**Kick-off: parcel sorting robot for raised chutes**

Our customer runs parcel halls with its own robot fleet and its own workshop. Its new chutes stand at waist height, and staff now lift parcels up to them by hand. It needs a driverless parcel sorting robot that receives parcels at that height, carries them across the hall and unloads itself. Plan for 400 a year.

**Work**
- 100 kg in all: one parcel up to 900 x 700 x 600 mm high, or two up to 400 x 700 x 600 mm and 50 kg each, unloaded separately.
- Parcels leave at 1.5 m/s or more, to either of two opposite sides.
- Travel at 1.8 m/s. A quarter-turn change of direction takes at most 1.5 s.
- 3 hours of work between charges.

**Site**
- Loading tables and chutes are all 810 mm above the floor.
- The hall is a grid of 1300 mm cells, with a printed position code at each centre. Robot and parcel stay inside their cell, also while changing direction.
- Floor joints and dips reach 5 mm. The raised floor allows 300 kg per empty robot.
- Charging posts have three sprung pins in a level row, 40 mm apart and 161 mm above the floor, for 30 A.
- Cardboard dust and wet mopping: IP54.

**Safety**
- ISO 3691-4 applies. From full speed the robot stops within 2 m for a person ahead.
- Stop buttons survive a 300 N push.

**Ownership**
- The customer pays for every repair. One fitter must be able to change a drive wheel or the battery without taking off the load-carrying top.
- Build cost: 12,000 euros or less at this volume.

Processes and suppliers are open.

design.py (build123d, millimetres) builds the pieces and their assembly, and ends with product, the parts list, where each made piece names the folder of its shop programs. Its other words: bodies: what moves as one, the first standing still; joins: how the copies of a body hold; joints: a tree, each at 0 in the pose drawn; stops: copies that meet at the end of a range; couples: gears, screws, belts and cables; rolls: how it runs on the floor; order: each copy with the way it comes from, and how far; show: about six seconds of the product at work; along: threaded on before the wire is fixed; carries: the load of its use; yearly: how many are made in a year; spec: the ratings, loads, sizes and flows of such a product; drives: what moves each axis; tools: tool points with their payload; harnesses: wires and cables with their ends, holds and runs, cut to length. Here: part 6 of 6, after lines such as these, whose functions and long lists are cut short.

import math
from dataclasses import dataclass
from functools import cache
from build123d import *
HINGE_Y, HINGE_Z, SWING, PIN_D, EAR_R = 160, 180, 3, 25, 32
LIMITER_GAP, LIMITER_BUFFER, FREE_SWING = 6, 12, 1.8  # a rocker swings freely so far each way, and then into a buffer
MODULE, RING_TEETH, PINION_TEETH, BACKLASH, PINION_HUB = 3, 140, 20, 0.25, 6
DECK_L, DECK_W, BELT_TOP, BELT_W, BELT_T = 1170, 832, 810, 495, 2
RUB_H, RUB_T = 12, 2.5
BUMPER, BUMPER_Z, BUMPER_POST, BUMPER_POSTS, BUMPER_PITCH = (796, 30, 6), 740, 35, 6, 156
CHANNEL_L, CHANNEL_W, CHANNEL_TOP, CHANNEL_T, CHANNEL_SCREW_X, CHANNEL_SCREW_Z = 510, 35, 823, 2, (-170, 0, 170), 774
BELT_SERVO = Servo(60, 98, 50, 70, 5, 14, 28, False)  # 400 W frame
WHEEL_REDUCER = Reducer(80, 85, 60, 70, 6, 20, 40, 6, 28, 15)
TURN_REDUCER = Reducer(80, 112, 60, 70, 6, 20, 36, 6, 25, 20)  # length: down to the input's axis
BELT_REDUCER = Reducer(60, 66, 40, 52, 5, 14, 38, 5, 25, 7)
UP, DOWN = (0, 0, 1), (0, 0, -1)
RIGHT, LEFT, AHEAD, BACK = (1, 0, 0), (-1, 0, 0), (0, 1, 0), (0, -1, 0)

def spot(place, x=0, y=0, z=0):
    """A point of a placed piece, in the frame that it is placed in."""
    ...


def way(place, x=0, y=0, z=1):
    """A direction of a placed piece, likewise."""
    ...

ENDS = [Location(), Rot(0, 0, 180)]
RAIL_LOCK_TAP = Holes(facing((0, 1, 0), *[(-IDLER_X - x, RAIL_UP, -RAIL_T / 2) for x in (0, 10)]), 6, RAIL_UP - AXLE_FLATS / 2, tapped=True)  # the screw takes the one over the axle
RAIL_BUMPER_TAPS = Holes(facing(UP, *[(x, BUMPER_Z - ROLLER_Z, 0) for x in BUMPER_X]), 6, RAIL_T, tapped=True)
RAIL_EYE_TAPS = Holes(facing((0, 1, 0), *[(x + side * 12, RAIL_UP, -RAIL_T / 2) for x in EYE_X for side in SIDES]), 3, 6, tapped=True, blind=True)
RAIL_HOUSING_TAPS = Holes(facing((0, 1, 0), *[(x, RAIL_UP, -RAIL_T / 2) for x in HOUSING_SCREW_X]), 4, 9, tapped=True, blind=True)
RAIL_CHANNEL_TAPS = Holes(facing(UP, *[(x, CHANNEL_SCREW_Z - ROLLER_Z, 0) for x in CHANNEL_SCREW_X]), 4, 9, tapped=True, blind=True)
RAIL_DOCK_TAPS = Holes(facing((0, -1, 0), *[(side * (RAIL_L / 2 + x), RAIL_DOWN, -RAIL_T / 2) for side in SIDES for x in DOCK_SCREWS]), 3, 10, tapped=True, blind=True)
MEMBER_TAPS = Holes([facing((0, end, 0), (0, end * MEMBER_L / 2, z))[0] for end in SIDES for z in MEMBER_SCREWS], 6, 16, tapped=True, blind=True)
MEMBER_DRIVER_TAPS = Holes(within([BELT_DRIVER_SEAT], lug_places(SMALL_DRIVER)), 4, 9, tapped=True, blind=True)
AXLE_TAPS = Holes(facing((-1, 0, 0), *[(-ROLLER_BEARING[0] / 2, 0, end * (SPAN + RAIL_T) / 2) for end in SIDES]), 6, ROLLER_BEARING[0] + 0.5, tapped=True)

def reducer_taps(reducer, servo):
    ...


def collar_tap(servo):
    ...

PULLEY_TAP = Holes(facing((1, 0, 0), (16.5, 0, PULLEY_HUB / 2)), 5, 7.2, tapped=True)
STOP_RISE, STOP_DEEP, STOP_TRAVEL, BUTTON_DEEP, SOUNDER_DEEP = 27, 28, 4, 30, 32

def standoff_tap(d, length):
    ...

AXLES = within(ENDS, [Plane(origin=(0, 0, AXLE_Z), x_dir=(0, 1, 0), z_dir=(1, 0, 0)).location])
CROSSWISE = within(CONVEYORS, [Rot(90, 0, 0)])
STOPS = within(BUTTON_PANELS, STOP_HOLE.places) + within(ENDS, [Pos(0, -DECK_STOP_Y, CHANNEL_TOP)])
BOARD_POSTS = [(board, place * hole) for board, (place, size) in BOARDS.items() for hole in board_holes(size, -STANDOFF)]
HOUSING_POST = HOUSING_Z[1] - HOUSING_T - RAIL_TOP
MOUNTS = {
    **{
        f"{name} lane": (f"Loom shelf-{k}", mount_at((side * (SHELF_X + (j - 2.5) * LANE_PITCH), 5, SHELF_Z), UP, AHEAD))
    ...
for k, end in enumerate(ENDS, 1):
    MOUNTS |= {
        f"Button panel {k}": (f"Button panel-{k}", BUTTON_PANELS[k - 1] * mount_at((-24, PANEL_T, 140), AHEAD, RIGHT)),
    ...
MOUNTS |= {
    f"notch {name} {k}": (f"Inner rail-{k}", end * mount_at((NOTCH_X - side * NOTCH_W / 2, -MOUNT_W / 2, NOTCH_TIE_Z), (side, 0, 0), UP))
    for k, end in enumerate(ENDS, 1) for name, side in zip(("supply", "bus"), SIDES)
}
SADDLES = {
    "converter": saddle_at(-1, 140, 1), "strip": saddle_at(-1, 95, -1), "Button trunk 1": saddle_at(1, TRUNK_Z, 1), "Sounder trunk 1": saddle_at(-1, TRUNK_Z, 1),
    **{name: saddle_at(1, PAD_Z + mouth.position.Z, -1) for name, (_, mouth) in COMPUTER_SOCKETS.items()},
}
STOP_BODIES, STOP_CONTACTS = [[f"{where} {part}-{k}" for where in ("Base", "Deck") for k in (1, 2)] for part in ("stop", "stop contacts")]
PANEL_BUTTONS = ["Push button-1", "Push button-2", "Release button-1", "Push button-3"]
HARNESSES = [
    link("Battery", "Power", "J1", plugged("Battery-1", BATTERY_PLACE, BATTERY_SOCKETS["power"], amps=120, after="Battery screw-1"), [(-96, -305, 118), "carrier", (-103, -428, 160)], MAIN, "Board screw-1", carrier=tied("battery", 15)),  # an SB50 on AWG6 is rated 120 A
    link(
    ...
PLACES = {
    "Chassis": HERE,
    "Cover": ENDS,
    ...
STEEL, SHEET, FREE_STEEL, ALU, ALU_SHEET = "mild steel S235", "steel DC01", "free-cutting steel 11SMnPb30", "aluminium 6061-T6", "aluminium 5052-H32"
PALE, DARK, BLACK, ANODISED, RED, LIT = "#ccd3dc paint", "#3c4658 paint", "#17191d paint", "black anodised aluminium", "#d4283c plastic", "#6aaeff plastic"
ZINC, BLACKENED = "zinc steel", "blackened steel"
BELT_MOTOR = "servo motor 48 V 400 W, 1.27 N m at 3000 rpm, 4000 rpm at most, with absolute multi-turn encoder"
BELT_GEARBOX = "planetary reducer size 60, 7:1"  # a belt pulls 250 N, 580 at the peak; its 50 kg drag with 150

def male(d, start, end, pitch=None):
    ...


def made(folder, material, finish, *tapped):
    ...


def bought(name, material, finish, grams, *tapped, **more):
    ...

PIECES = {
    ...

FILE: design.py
    "Outer rail": made("outer_rail", ALU, ANODISED, RAIL_EYE_TAPS, RAIL_HOUSING_TAPS, RAIL_CHANNEL_TAPS, RAIL_BUMPER_TAPS),
    "Inner rail": made("inner_rail", ALU, ANODISED, RAIL_DOCK_TAPS, RAIL_LOCK_TAP),
    "Rail screw": {"bought": "ISO4762 M6x60"},
    "Cross member": made("cross_member", ALU, "aluminium", MEMBER_TAPS, MEMBER_DRIVER_TAPS),
    "Member screw": {"bought": "ISO4762 M6x25"},
    "Slider bed": made("slider_bed", "stainless steel 304", "stainless steel"),
    "Roller tube": made("roller_tube", STEEL, ZINC),
    "Drive roller end": made("drive_roller_end", FREE_STEEL, BLACKENED),
    "Idler roller end": made("idler_roller_end", FREE_STEEL, BLACKENED),
    "Roller shaft": made("roller_shaft", "steel C45", BLACKENED),
    "Idler axle": made("idler_axle", "steel C45", BLACKENED, AXLE_TAPS),
    "Guard cheek": made("guard_cheek", SHEET, BLACKENED),
    "Idler guard": made("idler_guard", SHEET, BLACKENED),
    "Nip bar": made("nip_bar", STEEL, BLACKENED),
    "Roller bearing inner": {"bought": "BEARING 6204"},
    "Roller bearing outer": {"bought": "BEARING 6204"},
    "Jack screw": {"bought": "ISO10642 M6x60"},
    "Jack nut": {"bought": "ISO4035 M6"},
    "Idler set screw": {"bought": "ISO4026 M6x20"},
    "Conveyor belt": bought("endless antistatic conveyor belt, PVC on polyester, 495 x 2 x 1711", "rubber", "#2e3238 rubber", 2100),
    "Belt reducer": bought(BELT_GEARBOX, "steel", "aluminium", 600, *reducer_taps(BELT_REDUCER, BELT_SERVO)),
    "Belt reducer input": bought(BELT_GEARBOX, "steel", "steel", 120, collar_tap(BELT_SERVO)),
    "Belt reducer output": bought(BELT_GEARBOX, "steel", "steel", 250),
    "Belt reducer screw": bought("hex flange bolt M5 x 25, class 8.8, zinc plated, DIN 6921", "zinc steel", ZINC, 6, male(5, -25, 0)),  # a spanner reaches these behind the fitted pulley
    "Belt motor": bought(BELT_MOTOR, "aluminium", BLACK, 1050),
    "Belt motor rotor": bought(BELT_MOTOR, "steel", "steel", 320),
    "Pulley": bought("timing pulley HTD 5M, 30 teeth, 15 mm belt, bore 14, keyway", "aluminium 6061", "aluminium", 95, PULLEY_TAP),
    "Pulley set screw": {"bought": "ISO4026 M5x6"},
    "Toothed belt": bought("timing belt round-tooth 5 mm, 15 wide, endless, 330 long, 66 teeth", "rubber", "black rubber", 17, flexible=True),
    "Light channel": made("light_channel", STEEL, BLACK),
    "Channel screw": {"bought": "ISO7380 M4x8"},
    "Bar strip": bought("blue LED strip 500 mm, 24 V 3 W, self-adhesive", "silicone", LIT, 16),
    "Parcel sensor": bought("photoelectric sensor with background suppression, 500 mm, 24 V, PNP", "ABS", "#141a3c plastic", 14),
    "Parcel sensor screw": {"bought": "ISO7380 M3x20"},
    "Dock sensor": bought("infrared docking sensor 24 V, PNP", "ABS", "black plastic", 12),
    "Dock sensor screw": {"bought": "ISO7380 M3x16"},
    "Bumper standoff": bought("hexagon standoff M6 x 35, male-female, stud 12", "zinc steel", ZINC, 24, standoff_tap(6, BUMPER_POST), male(6, -12, 0)),
    "Bumper bar": made("bumper_bar", ALU, "aluminium"),
    "Bumper screw": {"bought": "ISO10642 M6x14"},
    "End housing": made("end_housing", ALU_SHEET, "#262b38 paint"),
    "Housing cap": made("housing_cap", "ABS", "#262b38 plastic"),
    "Idler cap": made("idler_cap", "ABS", "#262b38 plastic"),
    "Light bar": made("light_bar", "acrylic", "#4cc3ff plastic"),
    "Rub strip": bought("self-adhesive rubber strip 12 x 2.5, 800 long", "rubber EPDM", "#141a30 rubber", 26),
    "Housing standoff": bought("hexagon standoff M4 x 18, male-female, stud 8", "brass", "brass", 6, standoff_tap(4, HOUSING_POST), male(4, -8, 0)),
    "Tie mount": bought("adhesive saddle for cable ties, 19 x 19", "pa6", "white plastic", 1),
    "Post saddle": bought("nylon spring clip for a 30 tube, with a saddle for cable ties", "pa6", "white plastic", 2),
    "Housing screw": {"bought": "ISO7380 M4x8"},
}


def every(*names):
    return [f"{name}-{k + 1}" for name in names for k in range(len(PLACES[name]))]


def some(name, *numbers):
    return [f"{name}-{k}" for k in numbers]


def share(k, *names, of=2):
    """The k-th of equal shares of these pieces' copies."""
    return [copy for name in names for size in [len(PLACES[name]) // of] for copy in every(name)[(k - 1) * size : k * size]]


def mounts_on(*hosts):
    return [f"Tie mount-{k}" for k, (host, _) in enumerate(MOUNTS.values(), 1) if host in hosts or host.rpartition("-")[0] in hosts]


def posts_of(board, name):
    return [f"{name}-{k}" for k, (host, _) in enumerate(BOARD_POSTS, 1) if host == board]


def place_of(copy):
    name, _, number = copy.rpartition("-")
    return PLACES[name][int(number) - 1]


# ---------------------------------------------------------------- bodies and joints

PAIR = (1, 2)
FOUR = (1, 2, 3, 4)
HANDS = {1: "right", 2: "left"}
ARMS = every("Right castor arm", "Left castor arm")
BODIES = {
    "chassis": ["Chassis-1"],
    "pinion": every("Pinion", "Pinion washer", "Pinion screw", "Turn reducer output", "Turn key"),
    "turn rotor": [*every("Turn motor rotor", "Turn reducer input"), "Collar screw-5"],
    "deck": [
        *every("Slewing ring gear", "Slip ring rotor", "Disc", "Disc seal", "Pedestal shell", "Pedestal panel", "Pedestal foot", "Pedestal head", "Pedestal screw"),
        *every("Underpan", "Underpan end", "Underpan screw", "Deck plate", "Deck beam", "Rivet nut", "Beam grommet", "Deck tie", "Deck screw", "Deck board", "Deck stop", "Deck stop contacts"),
        *every("Outer rail", "Inner rail", "Rail screw", "Cross member", "Member screw", "Slider bed", "Idler axle", "Jack screw", "Jack nut", "Conveyor belt"),
        *every("Belt reducer", "Belt reducer screw", "Belt motor", "Toothed belt", "Driver screw", "Light channel", "Channel screw", "Bar strip"),
        *every("Parcel sensor", "Parcel sensor screw", "Dock sensor", "Dock sensor screw", "End housing", "Housing cap", "Idler cap", "Light bar", "Housing standoff", "Housing screw"),
        *share(1, "Roller bearing outer"), *share(2, "Roller bearing inner", "Stop nut"), *posts_of("Deck board", "Board standoff"), *posts_of("Deck board", "Board screw"),
        *every("Ring dowel", "Beam dowel", "Hatch", "Hatch nut", "Hatch screw", "Board carrier", "Idler set screw", "Rub strip"), *share(3, "Dowel", of=3),
        *every("Riser cowl", "Guard cheek", "Idler guard", "Nip bar", "Bumper standoff", "Bumper bar", "Bumper screw"),
        *mounts_on("Pedestal panel", "Deck plate", "Underpan", "Outer rail", "Inner rail", "Light channel"), *some("Small driver", *PAIR), *every("Small motor screw")[:8],
    ],
}
for k, hand in HANDS.items():
    BODIES[f"{hand} rocker"] = [
        *share(k, "Hinge pin", "Pin screw", "Hinge shim", "Hinge washer", "Hinge screw", "Drive plate", "Drive plate screw", "Wheel guard", "Wheel guard screw", "Guard seal"),
        *share(k, "Spindle", "Spindle screw", "Wheel bearing inner", "Circlip", "Wheel reducer", "Wheel reducer screw", "Wheel motor", "Wheel motor screw"),
        ARMS[k - 1], *share(k + 2, "Castor plate", "Castor screw", "Castor hood", of=4), *share(k, "Dowel", of=3), *mounts_on(f"Wheel reducer-{k}"),
    ]
    BODIES[f"{hand} wheel"] = share(k, "Wheel hub", "Tyre", "Wheel bearing outer", "Clamp ring", "Drive flange", "Flange screw", "Wheel reducer output", "Wheel key")
    BODIES[f"{hand} rotor"] = [*share(k, "Wheel motor rotor", "Wheel reducer input"), f"Collar screw-{k}"]
    BODIES[f"belt {k}"] = [f"Roller tube-{k}", *share(k, "Roller shaft", "Drive roller end"), *share(k, "Roller bearing inner", of=4), *share(2 * k - 1, "Pulley", "Pulley set screw", of=4), f"Small key-{k + 2}"]
    BODIES[f"idler {k}"] = [f"Roller tube-{k + 2}", *share(k, "Idler roller end"), *share(k + 2, "Roller bearing outer", of=4)]
    BODIES[f"motor pulley {k}"] = [f"Belt reducer output-{k}", *share(2 * k, "Pulley", "Pulley set screw", of=4), f"Small key-{k}"]
    BODIES[f"belt rotor {k}"] = [*share(k, "Belt motor rotor", "Belt reducer input"), f"Collar screw-{k + 2}"]
for k, head in zip(FOUR, every("Base stop head", "Deck stop head")):
    BODIES[f"castor swivel {k}"] = [f"Castor fork-{k}"]
    BODIES[f"castor wheels {k}"] = share(k, "Castor wheel", of=4)
    BODIES[f"stop {k}"] = [head]


def hinge(body, on, name=None):
    """The body turns about the z axis of its first piece."""
    place = place_of(BODIES[body][0])
    axis = way(place)
    return {"name": name or body, "type": "hinge", "on": on, "moves": body, "at": spot(place), "axis": [abs(v) for v in axis]}


JOINTS = [
    *[hinge(f"{hand} rocker", "chassis", f"{hand} suspension") | {"range": [-SWING, SWING], "holds_by": "load"} for hand in HANDS.values()],  # the floor sets them
    *[hinge(f"{hand} {part}", f"{hand} rocker") for part in ("wheel", "rotor") for hand in HANDS.values()],
    hinge("deck", "chassis", "turntable"),
    hinge("pinion", "chassis"),
    hinge("turn rotor", "chassis"),
    *[hinge(f"{part} {k}", "deck") for part in ("belt", "idler", "motor pulley", "belt rotor") for k in PAIR],
    *[hinge(f"castor swivel {k}", "chassis" if k in PAIR else f"{HANDS[k - 2]} rocker") for k in FOUR],
    *[hinge(f"castor wheels {k}", f"castor swivel {k}") for k in FOUR],
    # A stop button latches when pressed and is twisted to let go; only its stroke is a joint
    *[{"name": f"stop {k}", "type": "slide", "on": "chassis" if k in PAIR else "deck", "moves": f"stop {k}", "at": spot(stop), "axis": way(stop, *DOWN), "range": [0, STOP_TRAVEL]} for k, stop in zip(FOUR, STOPS)],
]
COUPLES = [
    *[{"follows": f"{hand} rotor", "drive": f"{hand} wheel", "ratio": WHEEL_REDUCER.ratio, "between": share(k, "Wheel reducer input", "Wheel reducer output"), "unit": True} for k, hand in HANDS.items()],
    {"follows": "pinion", "drive": "turntable", "ratio": -RING_TEETH / PINION_TEETH, "between": ["Pinion-1", "Slewing ring gear-1"]},
    {"follows": "turn rotor", "drive": "pinion", "ratio": TURN_REDUCER.ratio, "between": every("Turn reducer input", "Turn reducer output"), "unit": True},
    *[{"follows": f"idler {k}", "drive": f"belt {k}", "between": some("Roller tube", k + 2, k), "belt": f"Conveyor belt-{k}"} for k in PAIR],
    *[{"follows": f"motor pulley {k}", "drive": f"belt {k}", "between": some("Pulley", 2 * k, 2 * k - 1), "belt": f"Toothed belt-{k}"} for k in PAIR],
    *[{"follows": f"belt rotor {k}", "drive": f"motor pulley {k}", "ratio": BELT_REDUCER.ratio, "between": share(k, "Belt reducer input", "Belt reducer output"), "unit": True} for k in PAIR],
]
DRIVES = [
    *[{"joint": f"{hand} wheel", "by": share(k, "Wheel motor", "Wheel motor rotor"), "rated": 34, "peak": 68, "speed": 1200, "brake": True} for k, hand in HANDS.items()],
    {"joint": "turntable", "by": every("Turn motor", "Turn motor rotor"), "rated": 160, "peak": 280, "speed": 128, "brake": True},
    *[{"joint": f"belt {k}", "by": share(k, "Belt motor", "Belt motor rotor"), "rated": 8.4, "peak": 19.6, "speed": 3400, "brake": False} for k in PAIR],
]


def joined(kind, copies, hosts):
    """Each host takes an equal share of the copies."""
    return [[copy, hosts[k * len(hosts) // len(copies)], kind] for k, copy in enumerate(copies)]


JOINS = [
    *joined("overmould", every("Tyre"), every("Wheel hub")),
    *joined("clamp", every("Wheel reducer input", "Turn reducer input", "Belt reducer input"), every("Wheel motor rotor", "Turn motor rotor", "Belt motor rotor")),
    *joined("press", every("Dowel", "Ring dowel", "Beam dowel"), every("Drive plate", "Pedestal head", "Slewing ring gear", "Deck beam")),
    *joined("press", every("Hatch nut"), every("Underpan")),
    *joined("press", every("Hinge bush", "Block dowel", "Limiter buffer"), every("Hinge block", "Hinge block", "Limiter post")),
    *joined("press", every("Riser cowl"), every("Deck plate")),
    *joined("clamp", every("Guard seal"), every("Wheel guard")),
    *joined("press", every("Wheel bearing outer"), every("Wheel hub")),
    *joined("press", every("Drive roller end", "Idler roller end"), every("Roller tube")),
    *joined("press", every("Drive roller end"), every("Roller shaft")),
    *joined("press", share(1, "Roller bearing inner"), every("Roller shaft")),
    *joined("press", share(2, "Roller bearing outer"), every("Idler roller end")),
    *joined("crimp", every("Rivet nut"), every("Deck beam")),  # set from one side, the neck folding behind the wall
    # MIG on the steel, TIG on the underpan's corners; the outside seams are dressed flush before coating
    *[[shell, panel, "weld"] for shell in every("Pedestal shell") for panel in every("Pedestal panel")],
    *[[wall, flange, "weld"] for wall in every("Pedestal shell", "Pedestal panel") for flange in every("Pedestal foot", "Pedestal head")],
    *[[beam, plate, "weld"] for beam in every("Deck beam") for plate in every("Deck plate", "Deck tie")],
    *joined("weld", every("Underpan end", "Board carrier"), every("Underpan")),
    *joined("solder", every("Contactor"), every("Power board")),
    *joined("glue", every("Right lens", "Left lens"), 2 * every("Fascia")),
    *joined("glue", every("Contact strip", "Camera shroud", "Slot wiper", "Door gasket"), every("Chassis")),
    *joined("glue", every("Cover gasket", "Fascia gasket", "Wheel screen", "Hood gasket"), [*every("Cover", "Fascia", "Wheel door"), "Fascia-2"]),
    *joined("glue", every("Castor hood"), 2 * every("Castor carrier") + ARMS),
    *joined("glue", every("Cover seal", "Port boot", "Rub strip"), every("Cover rest", "Charging block", "End housing")),
    *joined("glue", every("Disc seal"), every("Disc")),
    *joined("glue", every("Hood caulk"), every("Lidar hood")),
    *joined("glue", every("Corner strip", "Window boot"), every("Button panel", "Sounder panel", "Button panel")),
    *joined("glue", every("Bar strip", "Light bar"), every("Light channel", "End housing")),
    *joined("glue", every("Housing cap", "Idler cap"), 2 * every("End housing")),
    *joined("glue", every("Tie mount"), [host for host, _ in MOUNTS.values()]),
    *joined("clamp", every("Post saddle"), [host for host, _ in SADDLES.values()]),
]


# ---------------------------------------------------------------- order of assembly


def first(*copies):
    return {"put": list(copies)}


def put(copies, side, travel):
    return {"put": [copies] if isinstance(copies, str) else copies, "from": list(side), "travel": travel}


def endwise(copies, travel=40, back=UP):
    """Steps that bring each copy in along one of its own axes, as a screw goes in."""
    sides = {}
    for copy in copies:
        sides.setdefault(tuple(way(place_of(copy), *back)), []).append(copy)
    return [put(alike, side, travel) for side, alike in sides.items()]


def unit(name, steps, side, travel):
    """Built on the bench, then put in."""
    return [{"group": name, "steps": steps}, put(f"@{name}", side, travel)]


def gearmotor(kind, k, key, *screws):
    motor = [f"{kind} motor-{k}", f"{kind} motor rotor-{k}"]
    return [first(*[f"{kind} reducer{part}-{k}" for part in ("", " input", " output")]), put(motor, way(place_of(motor[0]), *DOWN), 45), *endwise(screws, 55), *endwise([key], 12, (1, 0, 0))]


def wheel_drive(k):
    out, inward = way(AXLES[k - 1]), way(AXLES[k - 1], *DOWN)
    return [
        first(f"Drive plate-{k}"), put(share(k, "Dowel", of=3), inward, 20), put(f"Spindle-{k}", out, 20), *endwise(share(k, "Spindle screw")),
        *unit(f"wheel gearmotor {k}", gearmotor("Wheel", k, f"Wheel key-{k}", *share(k, "Wheel motor screw"), f"Collar screw-{k}"), inward, 70), *endwise(share(k, "Wheel reducer screw")),
        *endwise([f"Hinge pin-{k}"], 80), *endwise(share(k, "Pin screw")), put(f"Hinge shim-{k}", inward, 60),
        *unit(f"hinge block {k}", [first(f"Hinge block-{k}"), *endwise(share(k, "Hinge bush", "Block dowel"))], inward, 60), put(f"Hinge washer-{k}", inward, 20), *endwise([f"Hinge screw-{k}"]),
        *endwise(mounts_on(f"Wheel reducer-{k}", f"Hinge block-{k}"), 20),
    ]


def wheel(k):
    out = way(AXLES[k - 1])
    hub = [first(f"Wheel hub-{k}"), {"put": [f"Tyre-{k}"], "in_place": "poured"}, *[put(share(j, "Wheel bearing inner", "Wheel bearing outer", of=4), out, 60) for j in (2 * k - 1, 2 * k)]]
    return [*unit(f"wheel {k}", hub, out, 90), put(f"Circlip-{k}", out, 50), put(f"Clamp ring-{k}", out, 50), put(f"Drive flange-{k}", out, 90), *endwise(share(k, "Flange screw"))]


def wheel_door(k):
    """It is let down between its jambs, so that its screen lies behind the wall."""
    inward = way(AXLES[k - 1], *DOWN)
    return [*unit(f"door {k}", [first(f"Wheel door-{k}"), put(f"Wheel screen-{k}", inward, 20)], UP, 80), *endwise(share(k, "Door screw"))]


def castors(*numbers):
    steps = []
    for k in numbers:
        steps += [put(f"Castor hood-{k}", DOWN, 60), put(share(k, "Castor plate", "Castor fork", "Castor wheel", of=4), DOWN, 110), *endwise(share(k, "Castor screw", of=4), 110)]
    return steps


def rocker(k):
    steps = [*wheel_drive(k), put(ARMS[k - 1], way(AXLES[k - 1], *DOWN), 20), *endwise(share(k, "Drive plate screw")), *castors(k + 2)]
    return unit(f"rocker {k}", [*steps, *endwise([f"Wheel guard-{k}"], 60, DOWN), *endwise(share(k, "Wheel guard screw")), *endwise([f"Guard seal-{k}"], 20, DOWN)], UP, 220)


def wheel_driver(k):
    return unit(f"wheel driver {k}", [first(f"Wheel driver-{k}"), *endwise(mounts_on(f"Wheel driver-{k}"))], UP, 180)


def stop_button(k):
    return [put([STOP_BODIES[k - 1], *BODIES[f"stop {k}"]], way(STOPS[k - 1]), 45), *endwise([f"Stop nut-{k}"], 40, DOWN), *endwise([STOP_CONTACTS[k - 1]], 40, DOWN)]


def corner_panels(k):
    buttons = [first(f"Button panel-{k}"), *stop_button(k), *endwise(PANEL_BUTTONS[2 * k - 2 : 2 * k]), *endwise(share(k, "Button nut"), 40, DOWN), *endwise([f"Corner strip-{k}", f"Window boot-{k}", f"Panel plug-{k}"])]
    sounder = [first(f"Sounder panel-{k}"), *endwise([f"Sounder-{k}", f"Corner strip-{k + 2}"]), *endwise([f"Sounder nut-{k}"], 40, DOWN)]
    knee = endwise([f"Panel knee-{k}"], 45, AHEAD)
    return unit(f"button corner {k}", buttons + knee + endwise(mounts_on(f"Button panel-{k}")), UP, 180) + unit(f"sounder corner {k}", sounder + endwise(mounts_on(f"Sounder panel-{k}")), UP, 180)


def board_on_posts(board, *steps):
    return [*endwise(posts_of(board, "Board standoff")), *(steps or endwise(every(board), 50)), *endwise(posts_of(board, "Board screw"))]


def conveyor(k):
    out, inward = way(CROSSWISE[k - 1]), way(CROSSWISE[k - 1], *DOWN)

    def bearings(j):
        return [put(share(i, "Roller bearing inner", "Roller bearing outer", of=8), side, 60) for i, side in ((2 * j - 1, out), (2 * j, inward))]

    driven = [first(f"Roller shaft-{k}"), put(f"Drive roller end-{2 * k}", inward, 60), put(f"Roller tube-{k}", out, 580), put(f"Drive roller end-{2 * k - 1}", out, 90), *bearings(k), *endwise([f"Small key-{k + 2}"], 12, (1, 0, 0))]
    idler = [first(f"Roller tube-{k + 2}"), *endwise(share(k, "Idler roller end")), bearings(k + 2)[0], put(f"Idler axle-{k}", inward, 560), bearings(k + 2)[1]]
    idler += [put(f"Guard cheek-{2 * k - 1}", out, 30), put(f"Idler guard-{k}", inward, 540), put(f"Nip bar-{k}", inward, 20)]
    bed = [first(f"Slider bed-{k}"), put(share(k, "Cross member"), DOWN, 60), put(f"Small driver-{k}", DOWN, 60), *endwise(share(k, "Driver screw"))]
    # Both pulleys go on with the toothed belt slack round them; the reducer is then levered back in its slots and its bolts are tightened.
    pulleys = [first(f"Pulley-{2 * k}"), {"put": [f"Toothed belt-{k}"], "in_place": "wound"}, put(f"Pulley-{2 * k - 1}", out, 40), *endwise(share(k, "Pulley set screw"), 20)]
    return [
        first(f"Outer rail-{k}"),
        *unit(f"belt gearmotor {k}", gearmotor("Belt", k, f"Small key-{k}", *share(k, "Small motor screw", of=3), f"Collar screw-{k + 2}"), inward, 50), *endwise(share(k, "Belt reducer screw")),
        *unit(f"bed {k}", bed, inward, 40), *endwise(share(k, "Member screw", of=4)),
        *unit(f"drive roller {k}", driven, inward, 60), *unit(f"idler roller {k}", idler, inward, 30),
        put(f"Conveyor belt-{k}", inward, 540), put(f"Guard cheek-{2 * k}", inward, 30), put(f"Inner rail-{k}", inward, 30), *endwise(share(k + 2, "Member screw", of=4)), *endwise(share(k, "Jack screw"), 50),
        {"put": [f"Jack nut-{k}"], "path": [way(place_of(f"Jack nut-{k}"), z=14.3), [30 * v for v in out]]}, *endwise([f"Idler set screw-{k}"]), *endwise(mounts_on(f"Inner rail-{k}"), 12),
        *unit(f"pulleys {k}", pulleys, out, 40), *endwise(share(k, "Bumper standoff")), *deck_end(k), *endwise([f"Bumper bar-{k}"]), *endwise(share(k, "Bumper screw")),
    ]


def deck_end(k):
    channel = [first(f"Light channel-{k}"), *stop_button(k + 2), *endwise([f"Bar strip-{k}", *mounts_on(f"Light channel-{k}")], 60)]
    return [*unit(f"channel {k}", channel, way(CROSSWISE[k - 1]), 40), *endwise(share(k, "Channel screw") + mounts_on(f"Outer rail-{k}")), put(share(k, "Parcel sensor"), UP, 30), *endwise(share(k, "Parcel sensor screw", "Housing standoff"))]


def housing(k):
    return unit(f"housing {k}", [first(f"End housing-{k}"), *endwise([f"Light bar-{k}"], 15, DOWN), *endwise(share(k, "Housing cap", "Idler cap"), 30, (1, 0, 0)), *endwise([f"Rub strip-{k}"], 15)], UP, 100)


def cover(k):
    return unit(f"cover {k}", [first(f"Cover-{k}"), {"put": [f"Cover gasket-{k}"], "in_place": "wound"}], way(ENDS[k - 1], *BACK), 480)


def fascia(k, *more):
    steps = [first(f"Fascia-{k}"), *endwise(share(k, "Right lens", "Left lens"), 60, BACK), put(f"Fascia gasket-{k}", DOWN, 20), *more]
    return unit(f"fascia {k}", steps, way(ENDS[k - 1], *BACK), 240)


# Screws go in with medium thread locker; the teeth of ring and pinion are greased.
ORDER = [
    first("Chassis-1"), *endwise(every("Contact strip"), 30, (0, -1, 0)), put([*every("Camera shroud", "Slot wiper"), *mounts_on("Chassis")], UP, 40), *endwise(every("Door gasket"), 20, RIGHT),
    *unit("camera", [first("Camera bracket-1"), put("Camera-1", DOWN, 110), *endwise(share(1, "Sensor screw"))], UP, 150), *endwise(share(1, "Bracket screw", of=4)),
    put(every("Limiter post"), UP, 40), put(some("Limiter buffer", 1, 3), UP, 60), *rocker(1), *rocker(2), *endwise(every("Hinge block screw"), 180),
    put(some("Limiter buffer", 2, 4), UP, 30), put(every("Limiter washer"), UP, 20), *endwise(every("Limiter screw"), 120),
    *unit("lidar", [first("Lidar bracket-1"), put("Lidar hood-1", UP, 20), {"put": every("Hood caulk"), "in_place": "poured"}, *endwise(every("Hood grommet")), put("Lidar-1", AHEAD, 70), *endwise(share(2, "Sensor screw"))], UP, 150),
    *endwise(share(2, "Bracket screw", of=4)),
    *unit("castor carrier", [first("Castor carrier-1"), *castors(1, 2), *endwise(mounts_on("Castor carrier"))], UP, 200), *endwise(every("Carrier screw")),
    *board_on_posts("Power board", *unit("power board", [first("Power board-1"), put(every("Contactor"), UP, 20)], UP, 150)),
    *wheel_driver(1), *wheel_driver(2), put(every("Computer", "Converter"), UP, 180), *endwise(every("Box screw")),
    *unit("tray", [
        first("Electronics tray-1"), put(every("Loom shelf"), UP, 20), *endwise(every("Shelf screw")), *board_on_posts("Control board"),
        put(["Small driver-3", "Safety controller-1"], UP, 140), *endwise(every("Tray driver screw") + mounts_on("Small driver", "Loom shelf")),
    ], UP, 180), *endwise(every("Tray screw")),
    *corner_panels(1), *corner_panels(2), *endwise(every("Knee screw") + share(2, "Bracket screw"), 170),
    *endwise(every("Aerial", "Bridge post", "Battery standoff")), put(every("Post saddle"), UP, 140), put("Battery tray-1", UP, 100), *endwise(mounts_on("Battery tray"), 12), *endwise(every("Battery tray screw")),
    *unit("turntable", [
        first("Bridge-1"), *unit("turn gearmotor", gearmotor("Turn", 1, "Turn key-1", *share(3, "Small motor screw", of=3), "Collar screw-5"), DOWN, 50), *endwise(every("Turn reducer screw")),
        put(every("Slewing ring inner", "Slewing ring gear"), UP, 40), *endwise(every("Ring screw", "Ring dowel")),
        put("Pinion-1", UP, 50), put("Pinion washer-1", UP, 20), *endwise(every("Pinion screw")),
        put("Home switch-1", DOWN, 30), put("Home switch nut-1", DOWN, 40), put(every("Slip ring stator", "Slip ring rotor"), UP, 90), *endwise(every("Slip ring screw", "Rest standoff")),
        put(every("Cover rest"), UP, 20), *endwise(every("Rest screw")), put(every("Cover seal"), UP, 20),
    ], UP, 180), *endwise(every("Bridge bolt")),
    put("Battery-1", BACK, 330), *endwise(every("Battery screw")),
    {"group": "charging port", "steps": [
        first("Charger bracket-1"), *endwise(every("Buffer", "Buffer nut")),
        *unit("contacts", [
            first("Charging block-1"), *endwise(every("Charging contact")), *endwise(every("Contact guard", "Port boot")), *endwise(every("Contact guard screw", "Contact washer")), *endwise(every("Contact screw")),
        ], BACK, 30), *endwise(every("Charging block screw")),
    ]}, {"put": ["@charging port"], "path": [[0, 0, 16], [0, -140, 0]]}, *endwise(every("Charger screw")),
    put("Disc-1", UP, 40), {"put": ["Disc seal-1"], "in_place": "wound"},
    *unit("pedestal", [
        first("Pedestal foot-1"), *endwise(every("Pedestal shell"), 40, (0, -1, 0)), *endwise(every("Pedestal panel"), 40, (1, 0, 0)), put("Pedestal head-1", UP, 30),
        *endwise(share(3, "Dowel", of=3)), *endwise(mounts_on("Pedestal panel"), 120),
    ], UP, 40), *endwise(every("Pedestal screw")),
    *unit("deck frame", [
        *unit("deck weldment", [first("Deck plate-1"), put(every("Deck beam"), UP, 20), put(every("Deck tie"), DOWN, 20)], UP, 20), *endwise(every("Rivet nut")), *endwise(every("Beam dowel"), 50),
        *unit("underpan", [first("Underpan-1"), *endwise(every("Underpan end", "Board carrier", "Hatch nut"))], DOWN, 80),
        *endwise(every("Underpan screw", "Beam grommet") + mounts_on("Deck plate", "Underpan")), *board_on_posts("Deck board"),
    ], UP, 40), *endwise(every("Deck screw", "Riser cowl")),
    # Each conveyor comes with its leads plugged into its driver. The first is wired from the open side, the second through the hatch.
    *unit("conveyor 2", [*conveyor(2), put(every("Dock sensor"), DOWN, 20), *endwise(every("Dock sensor screw"))], UP, 80),
    *unit("conveyor 1", conveyor(1), UP, 100), *endwise(every("Rail screw"), 100),
    put("Hatch-1", DOWN, 20), *endwise(every("Hatch screw")), *housing(1), *housing(2), *endwise(every("Housing screw")),
    # The wheels go on last, as they are changed: with the skirt on a jack and only covers and door off.
    *wheel(1), *wheel_door(1), *wheel(2), *wheel_door(2),
    *cover(1), *cover(2), *fascia(1), *fascia(2, put("Hood gasket-1", BACK, 30)), *endwise(every("Cover screw")),
]

product = {
    "name": "Twin-belt parcel sorting robot",
    "yearly": 400,
    "pieces": PIECES,
    "bodies": BODIES,
    "joins": JOINS,
    "joints": JOINTS,
    "couples": COUPLES,
    "drives": DRIVES,
    "stops": [{"joint": f"{hand} suspension", "at": at, "between": [ARMS[k - 1], buffer]} for k, hand in HANDS.items() for at, buffer in zip((-FREE_SWING, FREE_SWING), share(k, "Limiter buffer"))],
    "rolls": {"along": [0, 1, 0], "wheels": [*[[f"{hand} wheel", f"Tyre-{k}"] for k, hand in HANDS.items()], *[[f"castor wheels {k}", *BODIES[f"castor wheels {k}"]] for k in FOUR]]},
    "tools": [{"on": "Inner rail-1", "at": [0, 0, BELT_TOP], "payload_kg": 100}],  # the parcel lies on the belts, with its middle over this rail
    "carries": [{"on": every("Slider bed"), "newtons": 981}],
    "harnesses": HARNESSES,
    "order": ORDER,
    "show": [
        {"light": True, "seconds": 0.3},
        {"move": {"roll": 500}, "seconds": 1.6},
        {"move": {"turntable": 90}, "seconds": 1.2},
        {"move": {"belt 1": 1440}, "seconds": 0.9, "steady": True},
        {"move": {"belt 2": -1440}, "seconds": 0.9, "steady": True},
        {"move": {"turntable": 180, "roll": 900}, "seconds": 1.8},
    ],
    "spec": {
        "size": [DECK_W, DECK_L + 2 * RUB_T, CHANNEL_TOP + STOP_RISE], "grams": 245000, "volts": 50.4, "watts": 300, "run_hours": 3,
        "ip": 54,
        "loads": [{"joint": f"stop {k}", "newtons": 300} for k in FOUR],
    },
}
